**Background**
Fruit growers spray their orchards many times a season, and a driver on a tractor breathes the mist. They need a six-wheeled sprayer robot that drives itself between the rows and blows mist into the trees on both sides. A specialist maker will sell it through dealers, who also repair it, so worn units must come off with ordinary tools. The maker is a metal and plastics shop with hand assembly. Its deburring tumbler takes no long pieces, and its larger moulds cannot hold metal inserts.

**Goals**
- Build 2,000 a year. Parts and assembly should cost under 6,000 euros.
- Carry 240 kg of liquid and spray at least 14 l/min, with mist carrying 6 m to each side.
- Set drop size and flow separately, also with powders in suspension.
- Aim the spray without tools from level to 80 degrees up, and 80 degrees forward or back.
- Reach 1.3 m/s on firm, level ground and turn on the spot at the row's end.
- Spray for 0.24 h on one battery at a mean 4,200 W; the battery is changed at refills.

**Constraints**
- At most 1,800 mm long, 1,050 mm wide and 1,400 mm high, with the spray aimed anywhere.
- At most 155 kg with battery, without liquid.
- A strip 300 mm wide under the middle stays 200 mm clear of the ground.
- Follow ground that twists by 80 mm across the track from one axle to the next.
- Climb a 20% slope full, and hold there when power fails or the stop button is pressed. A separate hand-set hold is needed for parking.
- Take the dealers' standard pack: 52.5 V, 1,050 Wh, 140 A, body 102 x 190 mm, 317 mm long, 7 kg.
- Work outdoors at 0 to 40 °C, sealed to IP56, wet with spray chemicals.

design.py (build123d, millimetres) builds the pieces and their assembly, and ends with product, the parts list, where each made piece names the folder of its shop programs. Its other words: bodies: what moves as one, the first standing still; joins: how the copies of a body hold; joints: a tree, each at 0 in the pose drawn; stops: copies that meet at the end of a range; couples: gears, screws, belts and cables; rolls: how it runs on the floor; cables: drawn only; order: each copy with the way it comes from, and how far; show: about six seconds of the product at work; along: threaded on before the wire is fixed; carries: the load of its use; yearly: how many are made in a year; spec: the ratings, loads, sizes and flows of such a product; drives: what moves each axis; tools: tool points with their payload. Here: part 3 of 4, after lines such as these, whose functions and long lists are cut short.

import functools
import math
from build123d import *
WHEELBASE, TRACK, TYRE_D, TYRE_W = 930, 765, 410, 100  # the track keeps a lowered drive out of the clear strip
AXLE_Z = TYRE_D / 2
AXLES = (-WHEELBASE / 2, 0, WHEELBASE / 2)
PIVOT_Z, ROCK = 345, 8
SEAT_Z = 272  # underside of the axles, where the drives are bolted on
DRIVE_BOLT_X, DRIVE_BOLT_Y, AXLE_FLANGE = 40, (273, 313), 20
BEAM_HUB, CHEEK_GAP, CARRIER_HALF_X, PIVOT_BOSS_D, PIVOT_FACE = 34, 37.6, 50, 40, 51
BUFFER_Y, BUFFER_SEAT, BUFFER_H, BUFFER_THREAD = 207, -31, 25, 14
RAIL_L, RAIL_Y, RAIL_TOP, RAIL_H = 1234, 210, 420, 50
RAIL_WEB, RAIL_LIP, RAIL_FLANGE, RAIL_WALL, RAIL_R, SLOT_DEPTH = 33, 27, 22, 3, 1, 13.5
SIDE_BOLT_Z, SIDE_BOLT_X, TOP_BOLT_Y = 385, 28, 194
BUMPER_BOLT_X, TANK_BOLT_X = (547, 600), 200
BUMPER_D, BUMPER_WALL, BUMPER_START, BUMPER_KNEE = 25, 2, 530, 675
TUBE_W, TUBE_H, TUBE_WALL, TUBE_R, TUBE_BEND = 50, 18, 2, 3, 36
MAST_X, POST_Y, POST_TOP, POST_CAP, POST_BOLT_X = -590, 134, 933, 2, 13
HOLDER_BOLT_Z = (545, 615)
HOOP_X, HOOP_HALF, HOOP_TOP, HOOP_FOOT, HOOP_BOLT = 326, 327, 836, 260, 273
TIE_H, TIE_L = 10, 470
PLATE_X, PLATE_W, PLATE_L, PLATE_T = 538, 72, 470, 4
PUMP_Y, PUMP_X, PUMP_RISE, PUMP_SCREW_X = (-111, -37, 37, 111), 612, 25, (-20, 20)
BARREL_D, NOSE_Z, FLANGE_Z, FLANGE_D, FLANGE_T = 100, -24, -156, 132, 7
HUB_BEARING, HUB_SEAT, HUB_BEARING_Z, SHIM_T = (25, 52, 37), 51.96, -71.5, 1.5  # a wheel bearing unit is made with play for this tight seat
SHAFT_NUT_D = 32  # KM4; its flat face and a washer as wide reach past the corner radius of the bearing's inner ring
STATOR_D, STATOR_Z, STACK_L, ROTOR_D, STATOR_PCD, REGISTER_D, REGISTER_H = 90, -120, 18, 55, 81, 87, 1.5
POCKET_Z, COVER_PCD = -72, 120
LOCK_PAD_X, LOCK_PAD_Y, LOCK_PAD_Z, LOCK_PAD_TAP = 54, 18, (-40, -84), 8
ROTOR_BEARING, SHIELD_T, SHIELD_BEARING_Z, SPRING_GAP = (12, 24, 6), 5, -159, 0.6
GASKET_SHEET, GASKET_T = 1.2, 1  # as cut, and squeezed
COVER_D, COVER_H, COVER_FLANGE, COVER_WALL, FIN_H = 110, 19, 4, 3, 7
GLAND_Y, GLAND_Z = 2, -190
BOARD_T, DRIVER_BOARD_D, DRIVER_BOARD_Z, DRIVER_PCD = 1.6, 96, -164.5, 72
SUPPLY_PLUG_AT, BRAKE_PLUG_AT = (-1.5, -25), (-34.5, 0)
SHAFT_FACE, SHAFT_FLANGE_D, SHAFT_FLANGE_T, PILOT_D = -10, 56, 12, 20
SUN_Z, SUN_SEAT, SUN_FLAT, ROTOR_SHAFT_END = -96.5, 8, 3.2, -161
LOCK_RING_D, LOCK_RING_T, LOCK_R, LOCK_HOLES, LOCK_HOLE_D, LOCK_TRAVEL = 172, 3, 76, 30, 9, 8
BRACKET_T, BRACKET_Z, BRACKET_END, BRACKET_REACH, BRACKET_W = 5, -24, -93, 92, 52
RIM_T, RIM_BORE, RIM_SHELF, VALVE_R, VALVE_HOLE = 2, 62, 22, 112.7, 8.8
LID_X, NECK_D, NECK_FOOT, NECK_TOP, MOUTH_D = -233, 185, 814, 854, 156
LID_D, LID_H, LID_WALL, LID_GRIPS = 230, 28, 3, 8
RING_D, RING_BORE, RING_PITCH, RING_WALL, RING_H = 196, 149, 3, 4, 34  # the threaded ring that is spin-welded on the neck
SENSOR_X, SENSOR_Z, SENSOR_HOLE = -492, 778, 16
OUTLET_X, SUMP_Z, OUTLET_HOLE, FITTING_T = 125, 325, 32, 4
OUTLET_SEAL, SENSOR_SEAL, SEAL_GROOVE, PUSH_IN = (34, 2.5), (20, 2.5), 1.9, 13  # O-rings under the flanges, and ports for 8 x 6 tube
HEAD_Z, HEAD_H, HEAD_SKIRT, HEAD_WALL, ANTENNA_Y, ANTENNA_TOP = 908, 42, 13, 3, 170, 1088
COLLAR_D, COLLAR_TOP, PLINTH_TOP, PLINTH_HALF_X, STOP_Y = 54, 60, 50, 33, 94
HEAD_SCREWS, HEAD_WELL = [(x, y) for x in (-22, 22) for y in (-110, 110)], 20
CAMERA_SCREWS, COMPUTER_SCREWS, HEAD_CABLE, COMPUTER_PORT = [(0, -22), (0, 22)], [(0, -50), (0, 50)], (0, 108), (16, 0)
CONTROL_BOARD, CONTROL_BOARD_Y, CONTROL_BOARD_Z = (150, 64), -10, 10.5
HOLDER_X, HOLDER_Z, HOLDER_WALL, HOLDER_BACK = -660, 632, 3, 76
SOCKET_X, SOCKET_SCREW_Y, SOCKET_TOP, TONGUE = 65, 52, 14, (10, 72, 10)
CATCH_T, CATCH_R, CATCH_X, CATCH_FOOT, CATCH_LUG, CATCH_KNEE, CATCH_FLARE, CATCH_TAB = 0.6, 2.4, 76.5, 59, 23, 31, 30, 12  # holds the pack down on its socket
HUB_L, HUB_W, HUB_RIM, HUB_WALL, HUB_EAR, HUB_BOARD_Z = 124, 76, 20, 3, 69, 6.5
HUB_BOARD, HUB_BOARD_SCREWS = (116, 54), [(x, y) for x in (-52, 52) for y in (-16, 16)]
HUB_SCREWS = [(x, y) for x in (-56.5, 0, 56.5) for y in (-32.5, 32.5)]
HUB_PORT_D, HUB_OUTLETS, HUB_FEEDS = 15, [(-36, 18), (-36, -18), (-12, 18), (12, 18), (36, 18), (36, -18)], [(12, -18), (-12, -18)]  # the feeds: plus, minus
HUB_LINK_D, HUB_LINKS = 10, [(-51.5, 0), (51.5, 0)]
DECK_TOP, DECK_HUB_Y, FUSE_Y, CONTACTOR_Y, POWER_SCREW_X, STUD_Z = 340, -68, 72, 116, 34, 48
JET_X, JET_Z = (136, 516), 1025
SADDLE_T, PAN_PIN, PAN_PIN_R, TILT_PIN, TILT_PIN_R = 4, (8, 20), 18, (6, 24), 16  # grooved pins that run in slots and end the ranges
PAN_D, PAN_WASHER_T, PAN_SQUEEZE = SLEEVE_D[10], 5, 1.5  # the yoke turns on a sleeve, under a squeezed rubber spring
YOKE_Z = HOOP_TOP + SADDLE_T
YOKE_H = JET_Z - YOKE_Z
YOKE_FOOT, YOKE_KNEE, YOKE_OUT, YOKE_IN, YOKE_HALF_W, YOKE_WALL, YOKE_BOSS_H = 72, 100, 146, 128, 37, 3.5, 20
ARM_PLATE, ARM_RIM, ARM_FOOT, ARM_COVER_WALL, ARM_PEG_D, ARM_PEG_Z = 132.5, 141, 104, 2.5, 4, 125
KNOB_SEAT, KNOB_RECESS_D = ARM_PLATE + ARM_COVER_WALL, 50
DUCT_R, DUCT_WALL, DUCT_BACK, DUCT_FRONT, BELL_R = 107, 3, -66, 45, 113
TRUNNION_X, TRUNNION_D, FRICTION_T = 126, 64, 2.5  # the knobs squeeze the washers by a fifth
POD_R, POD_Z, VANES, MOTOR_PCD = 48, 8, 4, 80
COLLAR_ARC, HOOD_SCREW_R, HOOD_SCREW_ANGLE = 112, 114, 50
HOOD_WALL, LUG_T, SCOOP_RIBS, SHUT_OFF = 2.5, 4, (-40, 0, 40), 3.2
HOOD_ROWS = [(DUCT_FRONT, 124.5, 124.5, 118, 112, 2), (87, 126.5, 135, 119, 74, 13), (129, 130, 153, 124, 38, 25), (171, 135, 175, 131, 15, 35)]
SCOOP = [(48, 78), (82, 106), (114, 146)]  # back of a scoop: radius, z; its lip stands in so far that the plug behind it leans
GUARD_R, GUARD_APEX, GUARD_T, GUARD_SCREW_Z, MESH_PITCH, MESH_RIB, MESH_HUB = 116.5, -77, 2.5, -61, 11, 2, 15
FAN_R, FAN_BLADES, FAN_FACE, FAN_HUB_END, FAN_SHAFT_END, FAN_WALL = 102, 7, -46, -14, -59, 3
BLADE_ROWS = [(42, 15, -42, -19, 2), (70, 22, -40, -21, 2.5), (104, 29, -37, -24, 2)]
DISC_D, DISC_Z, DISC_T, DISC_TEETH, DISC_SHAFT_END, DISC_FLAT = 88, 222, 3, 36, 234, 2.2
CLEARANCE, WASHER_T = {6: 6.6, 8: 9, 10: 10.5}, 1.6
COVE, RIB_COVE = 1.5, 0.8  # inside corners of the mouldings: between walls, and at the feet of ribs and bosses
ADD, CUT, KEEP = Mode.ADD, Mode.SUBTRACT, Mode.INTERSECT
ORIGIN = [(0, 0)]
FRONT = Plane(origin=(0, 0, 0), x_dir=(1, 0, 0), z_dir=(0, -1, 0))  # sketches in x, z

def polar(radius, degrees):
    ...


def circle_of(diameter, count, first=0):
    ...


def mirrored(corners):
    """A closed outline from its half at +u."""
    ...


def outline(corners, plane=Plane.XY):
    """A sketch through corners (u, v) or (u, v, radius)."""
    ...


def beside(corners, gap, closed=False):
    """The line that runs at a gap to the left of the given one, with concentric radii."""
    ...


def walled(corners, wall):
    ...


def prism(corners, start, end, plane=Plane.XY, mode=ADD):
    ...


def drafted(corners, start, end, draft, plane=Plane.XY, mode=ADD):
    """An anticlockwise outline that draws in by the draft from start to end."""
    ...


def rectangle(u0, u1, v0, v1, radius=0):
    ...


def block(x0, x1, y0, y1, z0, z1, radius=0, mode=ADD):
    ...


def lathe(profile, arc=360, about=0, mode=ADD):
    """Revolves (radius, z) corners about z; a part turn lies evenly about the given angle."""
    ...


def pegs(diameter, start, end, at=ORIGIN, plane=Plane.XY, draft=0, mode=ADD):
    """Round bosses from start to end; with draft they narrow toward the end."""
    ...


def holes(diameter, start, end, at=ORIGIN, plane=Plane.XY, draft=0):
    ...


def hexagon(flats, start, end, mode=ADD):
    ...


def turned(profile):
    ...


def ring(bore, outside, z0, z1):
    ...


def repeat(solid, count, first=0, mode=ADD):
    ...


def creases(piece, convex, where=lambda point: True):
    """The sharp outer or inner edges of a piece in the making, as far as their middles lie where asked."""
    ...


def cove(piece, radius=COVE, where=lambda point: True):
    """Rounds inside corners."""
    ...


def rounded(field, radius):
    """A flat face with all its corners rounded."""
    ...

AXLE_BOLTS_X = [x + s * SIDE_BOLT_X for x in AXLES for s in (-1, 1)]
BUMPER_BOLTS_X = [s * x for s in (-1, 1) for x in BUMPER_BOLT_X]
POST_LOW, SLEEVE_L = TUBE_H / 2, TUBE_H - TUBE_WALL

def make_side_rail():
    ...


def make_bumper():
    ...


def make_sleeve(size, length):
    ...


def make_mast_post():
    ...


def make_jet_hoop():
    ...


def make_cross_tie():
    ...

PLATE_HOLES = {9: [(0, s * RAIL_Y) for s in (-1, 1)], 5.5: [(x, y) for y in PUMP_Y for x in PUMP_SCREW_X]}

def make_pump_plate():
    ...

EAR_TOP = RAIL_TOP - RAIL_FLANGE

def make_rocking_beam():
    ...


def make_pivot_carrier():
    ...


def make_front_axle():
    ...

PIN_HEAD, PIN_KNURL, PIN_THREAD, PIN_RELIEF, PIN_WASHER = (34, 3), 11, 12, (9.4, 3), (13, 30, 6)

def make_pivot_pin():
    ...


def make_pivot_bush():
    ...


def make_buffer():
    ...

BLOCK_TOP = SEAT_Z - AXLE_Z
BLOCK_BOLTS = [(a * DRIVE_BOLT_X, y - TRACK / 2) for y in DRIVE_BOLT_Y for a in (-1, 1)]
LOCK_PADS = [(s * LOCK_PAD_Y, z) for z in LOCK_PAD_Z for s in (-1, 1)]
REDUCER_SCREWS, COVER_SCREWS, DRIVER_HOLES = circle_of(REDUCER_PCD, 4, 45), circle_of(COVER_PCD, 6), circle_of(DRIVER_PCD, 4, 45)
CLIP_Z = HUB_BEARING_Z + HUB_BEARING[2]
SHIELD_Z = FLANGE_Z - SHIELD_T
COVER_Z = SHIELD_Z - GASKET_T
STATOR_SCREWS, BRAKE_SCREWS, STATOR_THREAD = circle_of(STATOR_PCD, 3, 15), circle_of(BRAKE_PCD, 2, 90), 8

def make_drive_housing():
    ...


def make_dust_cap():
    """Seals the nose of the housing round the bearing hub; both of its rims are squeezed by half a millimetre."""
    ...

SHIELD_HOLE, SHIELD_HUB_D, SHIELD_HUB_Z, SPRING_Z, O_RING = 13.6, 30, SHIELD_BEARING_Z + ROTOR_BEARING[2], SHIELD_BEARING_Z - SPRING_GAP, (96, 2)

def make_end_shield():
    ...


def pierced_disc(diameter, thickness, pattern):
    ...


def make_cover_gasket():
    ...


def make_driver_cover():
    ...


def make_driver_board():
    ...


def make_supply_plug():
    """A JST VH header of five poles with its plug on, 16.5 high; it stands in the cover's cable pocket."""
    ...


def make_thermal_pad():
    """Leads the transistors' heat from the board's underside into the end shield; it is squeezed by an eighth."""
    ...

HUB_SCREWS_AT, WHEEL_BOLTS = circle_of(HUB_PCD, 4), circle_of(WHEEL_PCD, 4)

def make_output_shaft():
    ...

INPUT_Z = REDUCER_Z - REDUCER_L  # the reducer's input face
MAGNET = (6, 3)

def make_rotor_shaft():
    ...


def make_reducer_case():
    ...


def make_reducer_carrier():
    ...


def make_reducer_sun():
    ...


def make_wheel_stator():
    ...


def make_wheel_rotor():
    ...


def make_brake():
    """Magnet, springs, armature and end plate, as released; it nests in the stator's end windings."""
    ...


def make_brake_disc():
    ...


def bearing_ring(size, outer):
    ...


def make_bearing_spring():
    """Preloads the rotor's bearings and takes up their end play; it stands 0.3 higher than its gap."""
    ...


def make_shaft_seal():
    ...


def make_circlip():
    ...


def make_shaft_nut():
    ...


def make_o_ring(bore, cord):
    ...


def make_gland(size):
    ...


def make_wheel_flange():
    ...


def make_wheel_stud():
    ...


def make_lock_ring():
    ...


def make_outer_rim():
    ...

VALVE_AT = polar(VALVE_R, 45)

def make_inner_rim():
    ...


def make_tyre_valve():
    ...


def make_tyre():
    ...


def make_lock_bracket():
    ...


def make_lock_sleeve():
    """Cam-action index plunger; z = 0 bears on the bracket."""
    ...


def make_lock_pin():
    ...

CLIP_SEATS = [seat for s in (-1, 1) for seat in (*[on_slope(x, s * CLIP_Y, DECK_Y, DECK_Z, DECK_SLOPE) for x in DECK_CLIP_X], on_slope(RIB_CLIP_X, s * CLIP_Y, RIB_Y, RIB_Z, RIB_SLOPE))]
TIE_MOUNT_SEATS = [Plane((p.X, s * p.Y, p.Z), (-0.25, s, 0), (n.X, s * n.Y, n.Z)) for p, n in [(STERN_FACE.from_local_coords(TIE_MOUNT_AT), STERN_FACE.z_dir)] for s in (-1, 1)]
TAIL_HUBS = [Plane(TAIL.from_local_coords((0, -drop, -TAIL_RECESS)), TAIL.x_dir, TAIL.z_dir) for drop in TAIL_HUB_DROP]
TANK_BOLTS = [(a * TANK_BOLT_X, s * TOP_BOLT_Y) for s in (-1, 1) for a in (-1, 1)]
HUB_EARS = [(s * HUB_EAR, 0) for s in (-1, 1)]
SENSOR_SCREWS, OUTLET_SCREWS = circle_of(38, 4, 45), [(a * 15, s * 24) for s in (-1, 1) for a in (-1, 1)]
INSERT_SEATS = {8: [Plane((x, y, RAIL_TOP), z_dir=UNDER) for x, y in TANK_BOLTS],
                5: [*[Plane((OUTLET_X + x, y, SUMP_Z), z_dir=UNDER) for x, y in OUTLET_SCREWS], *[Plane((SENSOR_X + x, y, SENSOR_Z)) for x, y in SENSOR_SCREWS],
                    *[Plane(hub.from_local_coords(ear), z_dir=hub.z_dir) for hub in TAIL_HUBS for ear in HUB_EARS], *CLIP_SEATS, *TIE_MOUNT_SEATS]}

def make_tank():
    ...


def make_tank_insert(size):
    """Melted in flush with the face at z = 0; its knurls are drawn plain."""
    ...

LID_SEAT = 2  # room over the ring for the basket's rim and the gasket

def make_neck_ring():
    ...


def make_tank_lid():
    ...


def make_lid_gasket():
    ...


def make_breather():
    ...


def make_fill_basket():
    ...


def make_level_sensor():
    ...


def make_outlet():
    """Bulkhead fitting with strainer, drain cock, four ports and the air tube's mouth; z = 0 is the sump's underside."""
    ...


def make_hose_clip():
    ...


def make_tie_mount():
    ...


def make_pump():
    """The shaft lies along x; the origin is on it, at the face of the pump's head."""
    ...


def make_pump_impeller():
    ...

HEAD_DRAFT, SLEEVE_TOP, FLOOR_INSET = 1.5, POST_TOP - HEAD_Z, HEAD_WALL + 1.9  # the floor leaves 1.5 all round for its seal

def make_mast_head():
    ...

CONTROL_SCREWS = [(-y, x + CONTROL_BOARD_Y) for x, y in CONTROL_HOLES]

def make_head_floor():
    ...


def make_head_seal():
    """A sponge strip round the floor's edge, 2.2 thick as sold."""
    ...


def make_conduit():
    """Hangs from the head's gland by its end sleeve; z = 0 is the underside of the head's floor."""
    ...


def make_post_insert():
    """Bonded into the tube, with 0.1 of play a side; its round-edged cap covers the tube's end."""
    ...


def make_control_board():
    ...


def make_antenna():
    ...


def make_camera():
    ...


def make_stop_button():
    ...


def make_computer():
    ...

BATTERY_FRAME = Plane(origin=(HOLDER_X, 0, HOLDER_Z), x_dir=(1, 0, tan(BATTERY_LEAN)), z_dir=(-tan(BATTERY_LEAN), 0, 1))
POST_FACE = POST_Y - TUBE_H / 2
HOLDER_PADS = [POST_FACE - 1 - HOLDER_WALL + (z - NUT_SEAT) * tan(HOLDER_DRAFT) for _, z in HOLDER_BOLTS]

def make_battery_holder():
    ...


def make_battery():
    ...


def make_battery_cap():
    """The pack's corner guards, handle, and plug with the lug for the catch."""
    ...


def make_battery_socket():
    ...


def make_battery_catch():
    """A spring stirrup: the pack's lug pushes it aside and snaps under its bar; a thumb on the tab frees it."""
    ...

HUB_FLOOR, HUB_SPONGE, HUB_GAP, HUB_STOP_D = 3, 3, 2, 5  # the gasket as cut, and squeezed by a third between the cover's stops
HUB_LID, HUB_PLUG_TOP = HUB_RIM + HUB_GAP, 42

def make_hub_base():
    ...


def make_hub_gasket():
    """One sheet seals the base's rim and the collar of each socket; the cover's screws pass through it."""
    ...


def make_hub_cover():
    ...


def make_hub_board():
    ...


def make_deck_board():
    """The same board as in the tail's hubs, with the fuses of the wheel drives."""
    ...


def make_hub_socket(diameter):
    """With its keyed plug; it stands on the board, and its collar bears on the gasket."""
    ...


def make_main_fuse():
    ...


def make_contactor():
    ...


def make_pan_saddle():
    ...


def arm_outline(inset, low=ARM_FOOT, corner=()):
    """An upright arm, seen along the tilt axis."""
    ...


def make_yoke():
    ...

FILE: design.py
def make_arm_cover():
    """Closes an arm of the yoke; the knob sits in its cup."""
    inside = YOKE_OUT - ARM_COVER_WALL
    with BuildPart() as cover:
        loft([outline(arm_outline(inset), Plane.YZ.offset(x)) for inset, x in ((0.2, ARM_RIM), (0.24, ARM_RIM + 1.4), (4.5, YOKE_OUT))], ruled=True)
        loft([outline(arm_outline(inset, corner=[radius]), Plane.YZ.offset(x)) for inset, x, radius in ((2.8, ARM_RIM, 5), (5.6, inside, 2.2))], ruled=True, mode=CUT)
        pegs(KNOB_RECESS_D + 2 * ARM_COVER_WALL, inside, ARM_PLATE, [(0, YOKE_H)], Plane.YZ, 2)
        holes(KNOB_RECESS_D, YOKE_OUT, KNOB_SEAT, [(0, YOKE_H)], Plane.YZ, 2)
        cove(cover)
        holes(8.3, KNOB_SEAT, ARM_PLATE, [(0, YOKE_H)], Plane.YZ)
        pegs(ARM_PEG_D + 1.2, inside, ARM_PLATE, [(0, ARM_PEG_Z)], Plane.YZ, 1)
        cove(cover, RIB_COVE)
        pegs(ARM_PEG_D - 0.25, ARM_PLATE, YOKE_IN + 0.8, [(0, ARM_PEG_Z)], Plane.YZ)  # keeps it from turning with the knob
        pegs(ARM_PEG_D - 0.25, YOKE_IN + 0.8, YOKE_IN, [(0, ARM_PEG_Z)], Plane.YZ, 25)
    return cover.part


def make_knob():
    """z = 0 bears on the arm's cover."""
    with BuildPart() as knob:
        lathe([(0, -20), (4, -20), (4, 0), (11, 0), (11, 1.5), (22, 1.5), (22, 14, 2), (0, 15)])
        prism([(-21, 13), (21, 13), (19, 29, 6), (-19, 29, 6)], -5, 5, FRONT)
    return knob.part


FRICTION_D, FRICTION_HOLES = TRUNNION_D - 2, {18: ORIGIN, TILT_PIN[0] + 0.2: [(0, -TILT_PIN_R)]}


def make_friction_washer():
    return pierced_disc(FRICTION_D, FRICTION_T, FRICTION_HOLES)


HOOD_SCREWS = [polar(HOOD_SCREW_R, a + s * HOOD_SCREW_ANGLE) for a in (90, 270) for s in (-1, 1)]
MOTOR_SCREWS, MOTOR_LEADS = circle_of(MOTOR_PCD, 4, 45), circle_of(63, 2)
DUCT_BORE = DUCT_R - DUCT_WALL
DUCT_SKIN = [(BELL_R, DUCT_BACK), (BELL_R, DUCT_BACK + 10), (DUCT_R + 0.4, DUCT_BACK + 18, 12), (DUCT_R - 0.5, DUCT_FRONT)]
DUCT_LINING = [(DUCT_BORE + 0.2, DUCT_FRONT), (DUCT_BORE - 0.4, POD_Z), (DUCT_BORE + 0.3, DUCT_BACK + 17, 16), (BELL_R - 4.4, DUCT_BACK + 9, 6), (BELL_R - 4, DUCT_BACK)]
COLLAR = [(DUCT_R - 1, 14), (HOOD_ROWS[0][1] - 0.5, DUCT_FRONT - 6), (HOOD_ROWS[0][1] - 0.1, DUCT_FRONT)]
INSERT_M8, INSERT_HOLE = (9.68, 12.7), 9.6  # an M8 heat-set insert; its knurls, 10.2 across, are drawn plain
PILOT, GUARD_HOLE, GUARD_PLAY = 2.4, 3.2, 0.9
CLAMP_X, CLAMP_AT, CLAMP_T, CLAMP_LINES = 109, (-25, 36), 2, [polar(113, a) for a in (-18, -22.2)]  # holds hose and cable to the duct
VANE_ROWS = [(POD_Z, 2, POD_R, DUCT_BORE - 0.4), (DUCT_FRONT - 3, 1.4, POD_R - 0.55, DUCT_BORE + 0.15)]  # z, half thickness, radii of pod and duct


def vane_section(z, half, pod, bore):
    """Its ends flare into the walls."""
    flank = [(half + 4, pod - 1.8), (half + 4, pod - 1.2), (half, pod + 0.1, COVE), (half, bore - 0.2, COVE), (half + 4, bore + 0.6), (half + 4, bore + 1.2)]
    return outline(mirrored(flank), Plane.XY.offset(z))


def duct_moulding():
    with BuildSketch(Plane.YZ) as webs:  # the trunnion's cells, round its insert and stop pin
        Circle((TRUNNION_D - 6.5) / 2)
        Circle(8.7, mode=CUT)
        with Locations((-TILT_PIN_R, 0)):
            Circle(5.4, mode=CUT)
        for angle in (0, 90):
            Rectangle(TRUNNION_D, 2.4, angle, mode=CUT)
    with BuildPart() as cells:
        for field in webs.sketch.faces():
            extrude(rounded(field, 2.2).moved(Pos(TRUNNION_X, 0, 0)), TRUNNION_X - 98, dir=(-1, 0, 0), taper=0.7)
        holes(2 * DUCT_R, -50, 50)
        fillet(cells.edges().filter_by(lambda edge: math.hypot((edge @ 0.5).X, (edge @ 0.5).Y) < DUCT_R + 0.1), COVE)
    with BuildPart() as trunnion:  # along x
        pegs(TRUNNION_D + 1, 90, TRUNNION_X, plane=Plane.YZ, draft=1)
        pegs(17.2, TRUNNION_X, TRUNNION_X + 1, plane=Plane.YZ, draft=0.6)
        holes(2 * DUCT_R - 2, -50, 50)
        holes(INSERT_HOLE, TRUNNION_X + 1, DUCT_R + 1, plane=Plane.YZ)
        holes(TILT_PIN[0] - 0.05, TRUNNION_X, DUCT_R + 1, [(-TILT_PIN_R, 0)], Plane.YZ)
    with BuildPart() as vane:
        loft([vane_section(*row) for row in VANE_ROWS], ruled=True)
    with BuildPart() as duct:
        add(turned(DUCT_SKIN + DUCT_LINING).rotate(Axis.Z, 90))
        add([trunnion.part, trunnion.part.mirror(Plane.YZ)])
        cove(duct, COVE, lambda p: abs(math.hypot(p.Y, p.Z) - TRUNNION_D / 2) < 1)
        add([cells.part, cells.part.mirror(Plane.YZ)], mode=CUT)
        lathe([(0, POD_Z), (POD_R, POD_Z), (POD_R - 0.6, DUCT_FRONT), (POD_R - 2.9, DUCT_FRONT), (POD_R - 3.5, POD_Z + DUCT_WALL, COVE), (0, POD_Z + DUCT_WALL)])
        repeat(vane.part, VANES, 45)
        for about in (90, 270):
            lathe([*COLLAR, (COLLAR[2][0] - 2.6, DUCT_FRONT), (COLLAR[1][0] - 2.6, COLLAR[1][1] + 0.8, COVE), (DUCT_R + 0.1, COLLAR[0][1] + 6.1, RIB_COVE), (DUCT_R - 1, COLLAR[0][1] + 14)], COLLAR_ARC, about)
        with BuildPart(mode=Mode.PRIVATE) as bosses:
            pegs(7.6, 18, DUCT_FRONT, HOOD_SCREWS, draft=1)
            lathe([(DUCT_R - 1, COLLAR[0][1] + 2), (COLLAR[1][0] - 1, COLLAR[1][1] + 0.5), (COLLAR[1][0] - 1, DUCT_FRONT), (DUCT_R - 1, DUCT_FRONT)], mode=KEEP)
        add(bosses.part)
        holes(2.9, DUCT_FRONT, DUCT_FRONT - 14, HOOD_SCREWS, draft=0.5)
        holes(4.5, POD_Z, POD_Z + DUCT_WALL, MOTOR_SCREWS)
        holes(9, POD_Z, POD_Z + DUCT_WALL, MOTOR_LEADS)
        for s in (-1, 1):  # bosses for the guard's screws
            pegs(7, s * (BELL_R - 2), s * (BELL_R + GUARD_PLAY - 0.05), [(0, GUARD_SCREW_Z)], Plane.YZ, 2)
            drafted(rectangle(s * DUCT_R, s * (BELL_R - 2), -3.5, 3.5, 1), DUCT_BACK + 13, DUCT_BACK + 1, 1)
        pegs(7.5, DUCT_BORE - 1.5, CLAMP_X, [CLAMP_AT], Plane.YZ, 2)
    return duct.part


def make_duct():
    with BuildPart() as duct:
        add(duct_moulding())
        holes(PILOT, -GUARD_R, GUARD_R, [(0, GUARD_SCREW_Z)], Plane.YZ)
        holes(PILOT, CLAMP_X, CLAMP_X - 12, [CLAMP_AT], Plane.YZ)
    return duct.part


def make_line_clamp():
    y, z = CLAMP_AT
    with BuildPart() as clamp:
        block(CLAMP_X, CLAMP_X + CLAMP_T, y + 4.5, y - 8, z - 5, z + 5)
        pegs(11.5, z - 5, z + 5, CLAMP_LINES)
        holes(8, z - 5, z + 5, CLAMP_LINES)
        holes(GUARD_HOLE, CLAMP_X, CLAMP_X + CLAMP_T, [CLAMP_AT], Plane.YZ)
    return clamp.part


def hood_section(row, inset):
    """Round sides, four straight slopes, and a flat top and bottom."""
    z, half_w, half_h, side_r, top_r, top_x = row
    side, top = Vector(half_w - side_r, 0), Vector(top_x, half_h - top_r)
    reach = top - side
    slope = math.degrees(math.atan2(reach.Y, reach.X) - math.acos((side_r - top_r) / reach.length))
    side_r, top_r = side_r - inset, top_r - inset * 1.06
    a, b, c = side + Vector(*polar(side_r, slope)), top + Vector(*polar(top_r, slope)), top + Vector(0, top_r)
    with BuildSketch(Plane.XY.offset(z)) as sketch:
        with BuildLine():
            for s in (-1, 1):
                ThreePointArc((s * a.X, -a.Y), (s * (half_w - inset), 0), (s * a.X, a.Y))
                Line((-c.X, s * c.Y), (c.X, s * c.Y))
                for t in (-1, 1):
                    middle = top + Vector(*polar(top_r, (slope + 90) / 2))
                    Line((s * a.X, t * a.Y), (s * b.X, t * b.Y))
                    ThreePointArc((s * b.X, t * b.Y), (s * middle.X, t * middle.Y), (s * c.X, t * c.Y))
        make_face()
    return sketch.sketch


@functools.cache
def hood_body(inset):
    with BuildPart() as body:
        loft([hood_section(row, inset) for row in HOOD_ROWS])
    return body.part


SCOOP_LIP, SCOOP_ROOT = 164, 119.6
SCOOP_BACK = [SCOOP[0], (*SCOOP[1], 150), SCOOP[2]]


def in_scoops(profile):
    """A turned profile within the upper and the lower quarter; the sides lean, because the mould shuts there."""
    with BuildPart() as quarter:
        lathe(profile, 120, 90)
        extrude(outline([(0, 0), (200, 200), (-200, 200)], Plane.XY.offset(DUCT_FRONT)), SCOOP_LIP - DUCT_FRONT + 1, dir=(0, 0, 1), taper=SHUT_OFF, mode=KEEP)
    return [quarter.part, quarter.part.rotate(Axis.Z, 180)]


def make_hood():
    with BuildPart() as ribs:
        for angle in [about + a for about in (90, 270) for a in SCOOP_RIBS]:
            with BuildPart(mode=Mode.PRIVATE) as rib:
                prism([(-2, DUCT_FRONT), (2, DUCT_FRONT), (0.8, SCOOP_LIP), (-0.8, SCOOP_LIP)], 100, 180, Plane.YZ)
            add(rib.part.rotate(Axis.Z, angle))
        lathe([(0, DUCT_FRONT), (SCOOP_ROOT, DUCT_FRONT), SCOOP[2], (SCOOP[2][0] - 1, SCOOP_LIP), (0, SCOOP_LIP)], mode=CUT)
        for angle in [about + s * HOOD_SCREW_ANGLE for about in (90, 270) for s in (-1, 1)]:  # lugs for the screws
            with BuildPart(mode=Mode.PRIVATE) as lug:
                drafted([(HOOD_SCREW_R - 6, -6, 5), (130, -7), (130, 7), (HOOD_SCREW_R - 6, 6, 5)], DUCT_FRONT, DUCT_FRONT + LUG_T, 2)
            add(lug.part.rotate(Axis.Z, angle))
        add(hood_body(HOOD_WALL / 2), mode=KEEP)
    with BuildPart() as hood:
        add(hood_body(0))
        add(hood_body(HOOD_WALL), mode=CUT)
        add(ribs.part)
        front, tip = beside(SCOOP_BACK, HOOD_WALL), SCOOP[2][0]
        add(in_scoops([*SCOOP_BACK, (tip - 0.3, SCOOP_LIP), (tip - 2.1, SCOOP_LIP), (tip - 2.5, front[2][1] - 0.6), front[1], (SCOOP[0][0] + 0.2, SCOOP[0][1] + 3.3)]))
        holes(3.9, DUCT_FRONT, DUCT_FRONT + LUG_T, HOOD_SCREWS)
    return hood.part


GUARD_EDGE, GUARD_LIP = DUCT_BACK - GUARD_T - 1, GUARD_SCREW_Z + 4


def guard_shell():
    """A shallow dome with a skirt that slips over the duct's bell."""
    inner = BELL_R + GUARD_PLAY - 0.1
    with BuildPart() as shell:
        with BuildSketch(FRONT):
            with BuildLine():
                face = TangentArc((MESH_HUB, GUARD_APEX), (GUARD_R - 0.3, GUARD_EDGE), tangent=(1, 0))
                back = TangentArc((MESH_HUB, GUARD_APEX + GUARD_T), (inner, GUARD_EDGE + GUARD_T - 0.3), tangent=(1, 0))
                Polyline(face @ 1, (GUARD_R, GUARD_LIP), (inner + 0.2, GUARD_LIP), back @ 1)
                Polyline(face @ 0, (0, GUARD_APEX), (0, GUARD_APEX + GUARD_T), back @ 0)
            make_face()
        revolve(axis=Axis.Z)
    return shell.part


MESH_GRID = [(MESH_PITCH * i * math.sqrt(3) / 2, MESH_PITCH * (j + i % 2 / 2)) for i in range(-12, 13) for j in range(-11, 11)]


def mesh_cells():
    """The honeycomb's openings, as the pins that form them."""
    cell = extrude(outline(circle_of((MESH_PITCH - MESH_RIB) / math.cos(math.pi / 6), 6), Plane.XY.offset(GUARD_APEX - 1)), DUCT_BACK - GUARD_APEX + 2, mode=Mode.PRIVATE).solid()
    return [cell.moved(Pos(x, y, 0)) for x, y in MESH_GRID if MESH_HUB + 6 < math.hypot(x, y) < BELL_R - 6.5]


def make_guard():
    shell, cells = guard_shell(), mesh_cells()
    with BuildPart() as guard:
        add(shell)
        holes(GUARD_HOLE, -GUARD_R - 1, GUARD_R + 1, [(0, GUARD_SCREW_Z)], Plane.YZ)
        add(cells, mode=CUT, clean=False)
    return guard.part


BLADE_T = 2.6
FAN_PINS = circle_of(30, 2)


def blade_section(row, floor=None):
    """A cambered section; with a floor, all that lies between its middle line and that level."""
    x, chord, lead, trail, camber = row
    with BuildSketch(Plane.YZ.offset(x)) as sketch:
        with BuildLine():
            if floor is None:
                for s in (-1, 1):
                    ThreePointArc((-chord, lead + s * 0.9), (0, (lead + trail) / 2 - camber + s * BLADE_T * 0.6), (chord, trail + s * 0.9))
                Line((-chord, lead - 0.9), (-chord, lead + 0.9))
                Line((chord, trail - 0.9), (chord, trail + 0.9))
            else:
                ThreePointArc((-chord - 0.3, lead), (0, (lead + trail) / 2 - camber), (chord + 0.3, trail))
                Polyline((chord + 0.3, trail), (chord + 0.7, floor), (-chord - 1.8, floor), (-chord - 0.3, lead))
        make_face()
    return sketch.sketch


def make_fan():
    with BuildPart() as blade:
        loft([blade_section(row) for row in BLADE_ROWS])
        lathe(rectangle(POD_R - 1.5, FAN_R, FAN_FACE, FAN_HUB_END), mode=KEEP)
    with BuildPart() as land:  # behind each blade the hub is drafted the other way
        loft([blade_section(row, FAN_HUB_END + 1) for row in BLADE_ROWS])
        lathe([(POD_R - 2, FAN_FACE), (POD_R + 0.6, FAN_FACE), (POD_R + 0.2, FAN_HUB_END), (POD_R - 2, FAN_HUB_END)], mode=KEEP)
    with BuildPart() as fan:
        add(turned(walled([(4.1, FAN_FACE), (POD_R - 0.4, FAN_FACE, 4), (POD_R, FAN_HUB_END)], FAN_WALL)).rotate(Axis.Z, 180 / FAN_BLADES))
        split(bisect_by=Plane.XY.offset(FAN_HUB_END), keep=Keep.BOTTOM)
        repeat(blade.part + land.part, FAN_BLADES)
        fillet([edge for edge in creases(fan, False) if edge.length > 2 * BLADE_ROWS[0][1]], COVE)  # the blades' roots
        holes(4.1, FAN_FACE, FAN_FACE + FAN_WALL, FAN_PINS)
    return fan.part


def make_fan_stator():
    with BuildPart() as stator:
        lathe([(0, POD_Z), (44, POD_Z), (44, -6), (14, -6), (14, -12), (26, -12), (26, -37), (5.05, -37), (5.05, 0), (0, 0)])
        holes(4, POD_Z, -4, MOTOR_SCREWS)
    return stator.part


def make_fan_rotor():
    face = FAN_FACE + FAN_WALL
    with BuildPart() as rotor:
        lathe([(0, -1), (5, -1), (5, -37.2), (26.5, -37.2), (26.5, -9), (31.5, -9), (31.5, face, 2), (4, face), (4, FAN_SHAFT_END), (0, FAN_SHAFT_END)])
        pegs(4, face, FAN_FACE, FAN_PINS)
    return rotor.part


FEED_Z, FEED_R, ATOMIZER_FOOT = 78, 19, POD_Z + DUCT_WALL
VANE_EDGE = [(14, DISC_Z - 1.7), (33, DISC_Z + 3), (38, DISC_Z + 3)]  # on the disc's back, 1.5 clear of the feed ring


def make_atomizer():
    with BuildPart() as atomizer:
        lathe([(0, ATOMIZER_FOOT), (43, ATOMIZER_FOOT), (44, ATOMIZER_FOOT + 1), (44, ATOMIZER_FOOT + 3), (26, ATOMIZER_FOOT + 3), (26, 128), (31, 130), (31, 142, 2), (26, 143), (26, 158), (29, 159), (29, 168, 2),
               (23, 170), (22, 192), (35, 198), (35, 206), (23, 206), (23, DISC_Z - 1), (14, DISC_Z - 3.2), (9, DISC_Z - 3.2), (9, 200), (4.05, 200), (4.05, 186), (15.5, 186), (15.5, 146), (0, 146)])
        holes(4.5, ATOMIZER_FOOT, ATOMIZER_FOOT + 3, MOTOR_SCREWS)
        holes(9, ATOMIZER_FOOT, ATOMIZER_FOOT + 3, MOTOR_LEADS)
        pegs(PUSH_IN, 20, 40, [(0, FEED_Z)], Plane.YZ)  # port, and the passage from it to the disc
        holes(4, 40, 18, [(0, FEED_Z)], Plane.YZ)
        holes(4, FEED_Z - 2, 210, [(FEED_R, 0)])
        lathe(rectangle(FEED_R - 2.5, FEED_R + 2.5, 208, 213), mode=CUT)  # a ring chamber and a slit lay the liquid evenly on the disc
        lathe(rectangle(FEED_R - 0.25, FEED_R + 0.25, 213, DISC_Z), mode=CUT)
    return atomizer.part


def make_atomizer_rotor():
    with BuildPart() as rotor:
        lathe([(0, 146.2), (15, 146.2), (15, 185.8), (4, 185.8), (4, 201), (8, 201), (8, DISC_Z), (3, DISC_Z), (3, DISC_SHAFT_END), (0, DISC_SHAFT_END)])
        for s in (-1, 1):
            block(s * DISC_FLAT, s * 4, -4, 4, DISC_Z, DISC_SHAFT_END, mode=CUT)
    return rotor.part


DISC_BACK = [(0, DISC_Z), (13, DISC_Z, 4), (33, DISC_Z + 5, 4), (DISC_D / 2 - 1.5, DISC_Z + 5)]


def make_disc():
    face = DISC_Z + 5 + DISC_T
    with BuildPart() as tooth:
        drafted(rectangle(DISC_D / 2 - 5, DISC_D / 2, -1.2, 1.2), face, face - 15, 1)
    with BuildPart() as rib:
        prism([(16, DISC_Z + 2), (31, DISC_Z + 6), (31, face + 0.6), (16, DISC_Z + DISC_T + 1.9)], -0.5, 0.5, FRONT)
    with BuildPart() as vane:
        prism([*VANE_EDGE, (38, face - 2), (33, face - 2), (14, DISC_Z + 1)], -0.7, 0.7, FRONT)
    with BuildPart() as disc:
        lathe(walled(DISC_BACK, DISC_T))
        lathe([(33, face - 1), (35.4, face - 1), (35.2, face + 2), (33.2, face + 2)])
        repeat(tooth.part, DISC_TEETH)
        repeat(rib.part, DISC_TEETH)
        repeat(vane.part, DISC_TEETH // 2, 180 / DISC_TEETH)
        with BuildSketch(Plane.XY.offset(DISC_Z)):
            Circle(3.05)
            Rectangle(2 * DISC_FLAT + 0.1, 8, mode=KEEP)
        extrude(amount=DISC_T, mode=CUT)
    return disc.part


# ---------------------------------------------------------------- Standard fasteners
FLATS = {4: 7, 5: 8, 6: 10, 8: 13, 10: 16, 12: 18, 16: 24}


def make_cap_screw(size, length):
    head = {3: 5.5, 4: 7, 5: 8.5, 6: 10, 8: 13, 10: 16}[size]
    with BuildPart() as screw:
        lathe([(0, -length), (size / 2, -length), (size / 2, 0), (head / 2, 0), (head / 2, 0.9 * size), (head / 2 - 0.1 * size, size), (0, size)])
        hexagon(0.78 * size, size, 0.45 * size, CUT)
    return screw.part


def make_button_screw(size, length):
    head, height = {3: (5.7, 1.65), 4: (7.6, 2.2), 5: (9.5, 2.75), 6: (10.5, 3.3)}[size]
    with BuildPart() as screw:
        lathe([(0, -length), (size / 2, -length), (size / 2, 0), (head / 2, 0), (head / 2, 0.2 * height), (0.28 * head, height), (0, height)])
        hexagon(0.62 * size, height, 0.3 * height, CUT)
    return screw.part


def make_tapping_screw(size, length):
    head, height = 1.9 * size, 0.83 * size
    with BuildPart() as screw:
        lathe([(0, -length), (0.1 * size, -length), (size / 2, 0.8 * size - length), (size / 2, 0), (head / 2, 0), (head / 2, 0.58 * height), (0.33 * head, height), (0, height)])
        for a, b in ((0.5, 0.1), (0.1, 0.5)):
            block(-a * size, a * size, -b * size, b * size, height / 2, height, mode=CUT)
    return screw.part


def flanged(size):
    """The flange and hexagon of DIN 6921 bolts and DIN 6923 nuts."""
    flange, flats, height = {6: (14, 10, 6.5), 8: (17.5, 13, 8), 10: (21, 15, 9.5)}[size]
    lathe([(0, 0), (flange / 2, 0), (flange / 2, 1.3), (flats / 2 - 0.3, 3), (0, 3)])
    hexagon(flats, 1, height)


def make_flange_bolt(size, length):
    with BuildPart() as bolt:
        flanged(size)
        pegs(size, 0, -length)
    return bolt.part


def make_flange_nut(size):
    with BuildPart() as nut:
        flanged(size)
        holes(size, 0, 12)
    return nut.part


def make_nut(size, height, flats=None):
    with BuildPart() as nut:
        hexagon(flats or FLATS[size], 0, height)
        holes(size, 0, height)
    return nut.part


def make_locking_nut(size):
    metal, height = {6: (5.2, 7), 8: (6.8, 9.2), 12: (10.8, 14.4)}[size]
    with BuildPart() as nut:
        hexagon(FLATS[size], 0, metal)
        pegs(0.94 * FLATS[size], metal, height, draft=20)
        holes(size, 0, height)
    return nut.part


SLOT_NUT_END = -12


def make_slot_nut():
    """z = 0 is the rail's top face."""
    with BuildPart() as nut:
        block(-11, 11, -8, 8, SLOT_NUT_END, -RAIL_WALL, 1)
        pegs(4, SLOT_NUT_END, -SLOT_DEPTH, [(7.5, 0)], draft=40)  # the spring ball, which keeps it where it is pushed
        holes(8, -RAIL_WALL, -SLOT_DEPTH)
    return nut.part


# ---------------------------------------------------------------- Places
SIDES = (-1, 1)  # left, right
FLIP = Rot(180, 0, 0)


def outboard(origin, side):
    """z points out of that side, y up."""
    return Location(Plane(origin, x_dir=(-side, 0, 0), z_dir=(0, side, 0)))


def facing(origin, way):
    return Location(Plane(origin, z_dir=way))


def half_turn(turn):
    return Rot(0, 0, 180 if turn else 0)


def seats(frames, points, z, flip=False):
    """Places for screws: in each frame, at each point, with the head toward +z or, flipped, toward -z."""
    return [f * Pos(x, y, z) * (FLIP if flip else Location()) for f in frames for x, y in points]


STATIONS = [(x, s) for x in AXLES for s in SIDES]
WHEELS = [outboard((x, s * TRACK / 2, AXLE_Z), s) for x, s in STATIONS]
LOCKED = [(0, -1), (1, 1), (4, 1), (5, -1)]  # front and rear wheels, each with the way along its x that leads to the robot's near end
LOCKS = [WHEELS[k] * half_turn(s < 0) for k, s in LOCKED]
PLUNGERS = [WHEELS[k] * Pos(s * LOCK_R, 0, BRACKET_Z - BRACKET_T) for k, s in LOCKED]
PIVOTS = [Pos(x, 0, PIVOT_Z) for x in AXLES[1:]]
BUMPERS = [half_turn(a < 0) * Pos(BUMPER_START, 0, SIDE_BOLT_Z) for a in SIDES]
YOKES = [Pos(x, s * RAIL_Y, YOKE_Z) * half_turn(s < 0) for x in JET_X for s in SIDES]
ARMS = [y * half_turn(a < 0) for y in YOKES for a in SIDES]
DUCTS = [y * outboard((0, 0, YOKE_H), 1) for y in YOKES]
TRUNNIONS = [d * Location(Plane((0, 0, 0), x_dir=(0, 0, -a), z_dir=(a, 0, 0))) for d in DUCTS for a in SIDES]
HEAD = Pos(MAST_X, 0, HEAD_Z)
HOLDER = Location(BATTERY_FRAME)
LID = Pos(LID_X, 0, NECK_TOP + RING_WALL)
HUBS = [Pos(AXLES[0], DECK_HUB_Y, DECK_TOP) * Rot(0, 0, 90), *[Location(plane) for plane in TAIL_HUBS]]
FUSE, CONTACTOR = Pos(AXLES[0], FUSE_Y, DECK_TOP), Pos(AXLES[0], CONTACTOR_Y, DECK_TOP)
PUMPS = [Pos(PUMP_X, y, RAIL_TOP + PLATE_T + PUMP_RISE) for y in PUMP_Y]
OUTLET, SENSOR = Pos(OUTLET_X, 0, SUMP_Z), Pos(SENSOR_X, 0, SENSOR_Z)
POST_FEET = [(MAST_X + a * POST_BOLT_X, s * RAIL_Y) for s in SIDES for a in SIDES]
HOOP_FEET = [(HOOP_X + a * HOOP_BOLT, s * RAIL_Y) for s in SIDES for a in SIDES]
PLATE_FEET = [(PLATE_X, s * RAIL_Y) for s in SIDES]
HOLDER_NUTS = [outboard((MAST_X, s * pad, z), -s) for s in SIDES for z, pad in zip(HOLDER_BOLT_Z, HOLDER_PADS)]
WORLD = [Location()]


def each(piece, places):
    return [place * piece for place in places]


if __name__ == "__main__":
    assembly = Compound(children=[
        # Chassis
        *each(make_side_rail(), [Pos(0, s * RAIL_Y, RAIL_TOP) * half_turn(s < 0) for s in SIDES]),  # Side rail
        Pos(AXLES[0], 0, SEAT_Z) * make_front_axle(),  # Front axle-1
        *each(make_pivot_carrier(), PIVOTS),  # Pivot carrier
        *each(make_rocking_beam(), PIVOTS),  # Rocking beam
        *each(make_pivot_bush(), [p * facing((a * BEAM_HUB, 0, 0), (a, 0, 0)) for p in PIVOTS for a in SIDES]),  # Pivot bush
        *each(make_pivot_pin(), [p * facing((PIVOT_FACE, 0, 0), (1, 0, 0)) for p in PIVOTS]),  # Pivot pin
        *each(ring(*PIN_WASHER[:2], 0, PIN_WASHER[2]), [p * facing((-PIVOT_FACE, 0, 0), (-1, 0, 0)) for p in PIVOTS]),  # Pivot washer
        *each(make_locking_nut(PIN_THREAD), [p * facing((-PIVOT_FACE - PIN_WASHER[2], 0, 0), (-1, 0, 0)) for p in PIVOTS]),  # Pivot nut
        *each(make_buffer(), seats(PIVOTS, [(0, s * BUFFER_Y) for s in SIDES], BUFFER_SEAT)),  # Axle buffer
        *each(make_flange_bolt(10, 50), [outboard((x, s * (RAIL_Y + RAIL_WEB), SIDE_BOLT_Z), s) for s in SIDES for x in AXLE_BOLTS_X]),  # Rail bolt
        *each(make_flange_bolt(8, 35), seats(WORLD, [(x, s * TOP_BOLT_Y) for s in SIDES for x in AXLES], RAIL_TOP)),  # Rail top bolt
        *each(make_bumper(), BUMPERS),  # Bumper
        *each(make_sleeve(10, BUMPER_D), [b * outboard((x - BUMPER_START, s * RAIL_Y, 0), -s) for b in BUMPERS for s in SIDES for x in BUMPER_BOLT_X]),  # Bumper sleeve
        *each(make_flange_bolt(10, 70), [outboard((x, s * (RAIL_Y + RAIL_WEB), SIDE_BOLT_Z), s) for s in SIDES for x in BUMPER_BOLTS_X]),  # Bumper bolt
        *each(make_flange_nut(10), [outboard((x, s * (RAIL_Y - BUMPER_D), SIDE_BOLT_Z), -s) for s in SIDES for x in BUMPER_BOLTS_X]),  # Bumper nut
        *each(make_slot_nut(), seats(WORLD, POST_FEET + HOOP_FEET + PLATE_FEET, RAIL_TOP)),  # Slot nut
        # Wheel drives
        *each(make_drive_housing(), WHEELS),  # Drive housing
        *each(make_cap_screw(10, 35), [w * outboard((x, BLOCK_TOP + AXLE_FLANGE, z), 1) for w in WHEELS for x, z in BLOCK_BOLTS]),  # Drive screw, thread lock
        *each(bearing_ring(HUB_BEARING, True), seats(WHEELS, ORIGIN, HUB_BEARING_Z)),  # Hub bearing outer ring
        *each(bearing_ring(HUB_BEARING, False), seats(WHEELS, ORIGIN, HUB_BEARING_Z)),  # Hub bearing inner ring
        *each(make_circlip(), seats(WHEELS, ORIGIN, CLIP_Z + 0.05)),  # Circlip
        *each(make_shaft_seal(), seats(WHEELS, ORIGIN, NOSE_Z - 7.5)),  # Shaft seal
        *each(make_dust_cap(), seats(WHEELS, ORIGIN, NOSE_Z)),  # Dust cap
        *each(make_output_shaft(), WHEELS),  # Output shaft
        *each(ring(20.1, SHAFT_NUT_D, -SHIM_T, 0), seats(WHEELS, ORIGIN, HUB_BEARING_Z)),  # Shaft washer
        *each(make_shaft_nut(), seats(WHEELS, ORIGIN, HUB_BEARING_Z - SHIM_T)),  # Shaft nut, thread lock
        *each(make_reducer_case(), WHEELS),  # Reducer case
        *each(make_reducer_carrier(), WHEELS),  # Reducer carrier

        *each(make_reducer_sun(), WHEELS),  # Reducer sun
        *each(make_cap_screw(5, 16), seats(WHEELS, REDUCER_SCREWS, POCKET_Z)),  # Reducer screw, thread lock
        *each(make_wheel_stator(), WHEELS),  # Wheel stator
        *each(make_cap_screw(3, 25), seats(WHEELS, STATOR_SCREWS, STATOR_Z)),  # Stator screw, thread lock
        *each(make_wheel_rotor(), WHEELS),  # Wheel rotor
        *each(make_brake(), WHEELS),  # Brake
        *each(make_brake_disc(), WHEELS),  # Brake disc
        *each(make_button_screw(3, 8), seats(WHEELS, BRAKE_SCREWS, SHIELD_Z, True)),  # Brake screw, thread lock
        *each(make_rotor_shaft(), WHEELS),  # Rotor shaft
        *each(ring(0, MAGNET[0], 0, MAGNET[1]), seats(WHEELS, ORIGIN, ROTOR_SHAFT_END)),  # Encoder magnet
        *each(bearing_ring(ROTOR_BEARING, True), seats(WHEELS, ORIGIN, INPUT_Z)),  # Input bearing outer ring
        *each(bearing_ring(ROTOR_BEARING, False), seats(WHEELS, ORIGIN, INPUT_Z)),  # Input bearing inner ring
        *each(bearing_ring(ROTOR_BEARING, True), seats(WHEELS, ORIGIN, SHIELD_BEARING_Z)),  # Rotor bearing outer ring
        *each(bearing_ring(ROTOR_BEARING, False), seats(WHEELS, ORIGIN, SHIELD_BEARING_Z)),  # Rotor bearing inner ring
        *each(make_bearing_spring(), seats(WHEELS, ORIGIN, SPRING_Z)),  # Bearing spring
        *each(make_o_ring(*O_RING), seats(WHEELS, ORIGIN, FLANGE_Z - 0.78)),  # Shield O-ring
        *each(make_end_shield(), WHEELS),  # End shield
        *each(make_thermal_pad(), WHEELS),  # Thermal pad
        *each(make_driver_board(), seats(WHEELS, ORIGIN, DRIVER_BOARD_Z, True)),  # Driver board
        *each(make_supply_plug(), seats(WHEELS, [SUPPLY_PLUG_AT], DRIVER_BOARD_Z - BOARD_T, True)),  # Supply plug
        *each(make_tapping_screw(2.9, 6.5), seats(WHEELS, DRIVER_HOLES, DRIVER_BOARD_Z - BOARD_T, True)),  # Driver board screw
        *each(make_cover_gasket(), seats(WHEELS, ORIGIN, COVER_Z + (GASKET_T - GASKET_SHEET) / 2)),  # Cover gasket
        *each(make_driver_cover(), WHEELS),  # Driver cover
        *each(make_cap_screw(4, 16), seats(WHEELS, COVER_SCREWS, COVER_Z - COVER_FLANGE, True)),  # Cover screw, thread lock
        *each(make_gland(12), [w * outboard((0, GLAND_Y, GLAND_Z), 1) for w in WHEELS]),  # Gland
        # Parking locks
        *each(make_lock_bracket(), LOCKS),  # Lock bracket
        *each(make_cap_screw(5, 12), [w * facing((LOCK_PAD_X + BRACKET_T, y, z), (1, 0, 0)) for w in LOCKS for y, z in LOCK_PADS]),  # Lock screw, thread lock
        *each(make_lock_sleeve(), PLUNGERS),  # Lock sleeve
        *each(make_lock_pin(), PLUNGERS),  # Lock pin
        *each(make_nut(12, 6), seats(PLUNGERS, ORIGIN, BRACKET_T)),  # Lock nut
        # Wheels
        *each(make_lock_ring(), seats(WHEELS, ORIGIN, SHAFT_FACE)),  # Lock ring
        *each(make_wheel_flange(), seats(WHEELS, ORIGIN, SHAFT_FACE + LOCK_RING_T)),  # Wheel flange
        *each(make_flange_bolt(8, 20), seats(WHEELS, HUB_SCREWS_AT, -RIM_T)),  # Hub bolt
        *each(make_wheel_stud(), seats(WHEELS, WHEEL_BOLTS, SHAFT_FACE, True)),  # Wheel stud
        *each(make_inner_rim(), [w * FLIP for w in WHEELS]),  # Inner rim
        *each(make_outer_rim(), WHEELS),  # Outer rim
        *each(make_tyre_valve(), seats([w * FLIP for w in WHEELS], [VALVE_AT], RIM_SHELF + RIM_T)),  # Tyre valve
        *each(make_tyre(), [outboard((x, s * TRACK / 2, AXLE_Z), -1) * Rot(0, 0, 6) for x, s in STATIONS]),  # Tyre
        *each(make_flange_nut(10), seats(WHEELS, WHEEL_BOLTS, RIM_T)),  # Wheel nut
        # Power parts and hubs
        FUSE * make_main_fuse(),  # Main fuse-1
        CONTACTOR * make_contactor(),  # Contactor-1
        *each(make_cap_screw(5, 10), seats([FUSE, CONTACTOR], [(s * POWER_SCREW_X, 0) for s in SIDES], 4)),  # Power screw
        *each(make_hub_base(), HUBS),  # Hub base
        HUBS[0] * Pos(0, 0, HUB_BOARD_Z) * make_deck_board(),  # Deck board-1
        *each(make_hub_board(), seats(HUBS[1:], ORIGIN, HUB_BOARD_Z)),  # Hub board
        *each(make_tapping_screw(2.9, 6.5), seats(HUBS, HUB_BOARD_SCREWS, HUB_BOARD_Z + BOARD_T)),  # Hub board screw
        *each(make_hub_socket(HUB_PORT_D), seats(HUBS, HUB_OUTLETS, 0)),  # Hub socket
        *each(make_hub_socket(HUB_PORT_D), seats(HUBS, HUB_FEEDS, 0)),  # Feed socket
        *each(make_hub_socket(HUB_LINK_D), seats(HUBS, HUB_LINKS, 0)),  # Link socket
        *each(make_hub_gasket(), seats(HUBS, ORIGIN, HUB_RIM + (HUB_GAP - HUB_SPONGE) / 2)),  # Hub gasket
        *each(make_hub_cover(), HUBS),  # Hub cover
        *each(make_tapping_screw(2.9, 13), seats(HUBS, HUB_SCREWS, HUB_LID + HUB_WALL)),  # Hub cover screw
        *each(make_cap_screw(5, 10), seats(HUBS[:1], HUB_EARS, HUB_FLOOR)),  # Deck hub screw
        *each(make_cap_screw(5, 12), seats(HUBS[1:], HUB_EARS, HUB_FLOOR)),  # Tail hub screw
        # Pumps
        Pos(PLATE_X, 0, RAIL_TOP) * make_pump_plate(),  # Pump plate-1
        *each(make_flange_bolt(8, 16), seats(WORLD, PLATE_FEET, RAIL_TOP + PLATE_T)),  # Plate bolt
        *each(make_pump(), PUMPS),  # Pump
        *each(make_pump_impeller(), PUMPS),  # Pump impeller
        *each(make_button_screw(5, 12), seats(WORLD, [(PLATE_X + x, y) for x, y in PLATE_HOLES[5.5]], RAIL_TOP, True)),  # Pump screw
        # Tank
        Location() * make_tank(),  # Tank-1
        *each(make_tank_insert(8), [Location(seat) for seat in INSERT_SEATS[8]]),  # Floor insert
        *each(make_tank_insert(5), [Location(seat) for seat in INSERT_SEATS[5]]),  # Wall insert
        *each(make_flange_bolt(8, 35), seats(WORLD, TANK_BOLTS, EAR_TOP, True)),  # Tank bolt
        OUTLET * make_outlet(),  # Outlet-1
        SENSOR * make_level_sensor(),  # Level sensor-1
        OUTLET * Pos(0, 0, -SEAL_GROOVE / 2) * make_o_ring(*OUTLET_SEAL),  # Outlet O-ring-1
        SENSOR * Pos(0, 0, SEAL_GROOVE / 2) * make_o_ring(*SENSOR_SEAL),  # Sensor O-ring-1
        *each(make_cap_screw(5, 12), seats([OUTLET], OUTLET_SCREWS, -FITTING_T, True) + seats([SENSOR], SENSOR_SCREWS, FITTING_T)),  # Fitting screw
        LID * make_neck_ring(),  # Neck ring-1
        LID * make_fill_basket(),  # Fill basket-1
        LID * Pos(0, 0, -0.5) * make_lid_gasket(),  # Lid gasket-1
        LID * make_tank_lid(),  # Tank lid-1
        LID * Pos(0, 0, LID_SEAT + LID_WALL) * make_breather(),  # Breather-1
        LID * Pos(0, 0, LID_SEAT) * FLIP * make_nut(30, 5, 36),  # Breather nut-1
        *each(make_hose_clip(), [Location(seat) for seat in CLIP_SEATS]),  # Hose clip
        *each(make_tie_mount(), [Location(seat) for seat in TIE_MOUNT_SEATS]),  # Tie mount
        *each(make_cap_screw(5, 12), seats([Location(seat) for seat in CLIP_SEATS + TIE_MOUNT_SEATS], ORIGIN, 3)),  # Clip screw
        # Mast
        *each(make_mast_post(), [Pos(MAST_X, 0, RAIL_TOP) * half_turn(s < 0) for s in SIDES]),  # Mast post
        *each(make_sleeve(8, SLEEVE_L), seats(WORLD, POST_FEET + HOOP_FEET, RAIL_TOP + TUBE_WALL)),  # Foot sleeve
        *each(make_flange_bolt(8, 30), seats(WORLD, POST_FEET + HOOP_FEET, RAIL_TOP + TUBE_H)),  # Foot bolt
        *each(make_post_insert(), [Pos(MAST_X, s * POST_Y, POST_TOP) for s in SIDES]),  # Post insert
        HEAD * make_head_floor(),  # Head floor-1
        *each(make_flange_bolt(8, 20), seats([HEAD], [(0, s * POST_Y) for s in SIDES], SLEEVE_TOP + HEAD_WALL)),  # Post bolt
        HEAD * make_head_seal(),  # Head seal-1
        HEAD * Pos(*HEAD_CABLE, 0) * FLIP * make_gland(16),  # Head gland-1
        HEAD * Pos(*HEAD_CABLE, HEAD_WALL) * make_nut(16, 5, 22),  # Head gland nut-1
        HEAD * Pos(*HEAD_CABLE, 0) * make_conduit(),  # Conduit-1
        HEAD * make_computer(),  # Navigation computer-1
        *each(make_button_screw(4, 10), seats([HEAD], COMPUTER_SCREWS, HEAD_WALL)),  # Computer screw
        HEAD * Pos(0, CONTROL_BOARD_Y, CONTROL_BOARD_Z) * Rot(0, 0, 90) * make_control_board(),  # Control board-1
        *each(make_tapping_screw(2.9, 9.5), seats([HEAD], CONTROL_SCREWS, CONTROL_BOARD_Z + BOARD_T)),  # Control board screw
        HEAD * make_mast_head(),  # Mast head-1
        *each(make_tapping_screw(4.2, 16), seats([HEAD], HEAD_SCREWS, HEAD_WELL - HEAD_WALL, True)),  # Head screw
        *each(make_antenna(), seats([HEAD], [(0, s * ANTENNA_Y) for s in SIDES], COLLAR_TOP)),  # Antenna
        *each(make_nut(16, 6, 22), seats([HEAD], [(0, s * ANTENNA_Y) for s in SIDES], COLLAR_TOP - HEAD_WALL, True)),  # Antenna nut
        HEAD * Pos(0, 0, PLINTH_TOP) * make_camera(),  # Camera-1
        *each(make_button_screw(4, 10), seats([HEAD], CAMERA_SCREWS, PLINTH_TOP - HEAD_WALL, True)),  # Camera screw
        HEAD * Pos(0, STOP_Y, HEAD_H) * make_stop_button(),  # Stop button-1
        HEAD * Pos(0, STOP_Y, HEAD_H - HEAD_WALL) * FLIP * make_nut(22, 5, 26),  # Stop button nut-1
        # Battery
        HOLDER * make_battery_holder(),  # Battery holder-1
        *each(make_sleeve(6, SLEEVE_L), [outboard((MAST_X, s * (POST_FACE + TUBE_WALL), z), s) for s in SIDES for z in HOLDER_BOLT_Z]),  # Holder sleeve
        *each(make_flange_bolt(6, 35), [outboard((MAST_X, s * (POST_Y + TUBE_H / 2), z), s) for s in SIDES for z in HOLDER_BOLT_Z]),  # Holder bolt
        *each(ring(6.4, 12, 0, WASHER_T), HOLDER_NUTS),  # Holder washer
        *each(make_locking_nut(6), seats(HOLDER_NUTS, ORIGIN, WASHER_T)),  # Holder nut
        HOLDER * Pos(SOCKET_X, 0, 0) * make_battery_socket(),  # Battery socket-1
        HOLDER * make_battery_catch(),  # Battery catch-1
        *each(make_button_screw(4, 10), seats([HOLDER], [(SOCKET_X, s * SOCKET_SCREW_Y) for s in SIDES], -HOLDER_WALL - CATCH_T, True)),  # Socket screw
        HOLDER * make_battery(),  # Battery-1
        HOLDER * make_battery_cap(),  # Battery cap-1
        # Jet frame
        *each(make_jet_hoop(), [Pos(HOOP_X, s * RAIL_Y, RAIL_TOP) for s in SIDES]),  # Jet hoop
        Pos(HOOP_X, 0, HOOP_TOP + TIE_H / 2) * make_cross_tie(),  # Cross tie-1
        *each(make_sleeve(10, SLEEVE_L + TIE_H), seats(WORLD, [(HOOP_X, s * RAIL_Y) for s in SIDES], HOOP_TOP - SLEEVE_L)),  # Tie sleeve
        *each(make_flange_bolt(10, 40), seats(WORLD, [(HOOP_X, s * RAIL_Y) for s in SIDES], HOOP_TOP + TIE_H)),  # Tie bolt
        *each(make_flange_nut(10), seats(WORLD, [(x, s * RAIL_Y) for x in (*JET_X, HOOP_X) for s in SIDES], HOOP_TOP - TUBE_H, True)),  # Hoop nut
        # Jets
        *each(make_pan_saddle(), seats(YOKES, ORIGIN, -SADDLE_T)),  # Pan saddle
        *each(make_yoke(), YOKES),  # Yoke
        *each(ring(0, PAN_PIN[0], 0, PAN_PIN[1]), seats(YOKES, [(0, PAN_PIN_R)], 0.5 - SADDLE_T)),  # Pan pin
        *each(make_arm_cover(), ARMS),  # Arm cover
        *each(make_sleeve(10, SLEEVE_L + SADDLE_T + YOKE_BOSS_H + PAN_WASHER_T), seats(YOKES, ORIGIN, -SADDLE_T - SLEEVE_L)),  # Pan sleeve
        *each(ring(PAN_D + 0.5, 22, -PAN_SQUEEZE / 2, PAN_WASHER_T + PAN_SQUEEZE / 2), seats(YOKES, ORIGIN, YOKE_BOSS_H)),  # Pan washer
        *each(make_flange_bolt(10, 60), seats(YOKES, ORIGIN, YOKE_BOSS_H + PAN_WASHER_T)),  # Pan bolt
        *each(make_duct(), DUCTS),  # Duct
        *each(ring(8, INSERT_M8[0], -INSERT_M8[1], 0), seats(TRUNNIONS, ORIGIN, TRUNNION_X + 1)),  # Trunnion insert
        *each(make_friction_washer(), seats(TRUNNIONS, ORIGIN, (TRUNNION_X + YOKE_IN - FRICTION_T) / 2)),  # Friction washer
        *each(ring(0, TILT_PIN[0], 0, TILT_PIN[1]), seats(TRUNNIONS, [(0, -TILT_PIN_R)], DUCT_R + 1)),  # Tilt pin
        *each(make_knob(), [t * Pos(0, 0, KNOB_SEAT) * Rot(0, 0, 45) for t in TRUNNIONS]),  # Knob
        *each(make_fan_stator(), DUCTS),  # Fan stator
        *each(make_fan_rotor(), DUCTS),  # Fan rotor
        *each(make_fan(), DUCTS),  # Fan
        *each(ring(8.4, 16, 0, WASHER_T), seats(DUCTS, ORIGIN, FAN_FACE, True)),  # Fan washer
        *each(make_locking_nut(8), seats(DUCTS, ORIGIN, FAN_FACE - WASHER_T, True)),  # Fan nut
        *each(make_atomizer(), DUCTS),  # Atomizer
        *each(make_atomizer_rotor(), DUCTS),  # Atomizer rotor
        *each(make_cap_screw(4, 16), seats(DUCTS, MOTOR_SCREWS, ATOMIZER_FOOT + 3)),  # Motor screw, thread lock
        *each(make_disc(), DUCTS),  # Disc
        *each(make_locking_nut(6), seats(DUCTS, ORIGIN, DISC_Z + DISC_T)),  # Disc nut
        *each(make_hood(), DUCTS),  # Hood
        *each(make_tapping_screw(3.5, 13), seats(DUCTS, HOOD_SCREWS, DUCT_FRONT + LUG_T)),  # Hood screw
        *each(make_line_clamp(), DUCTS),  # Line clamp
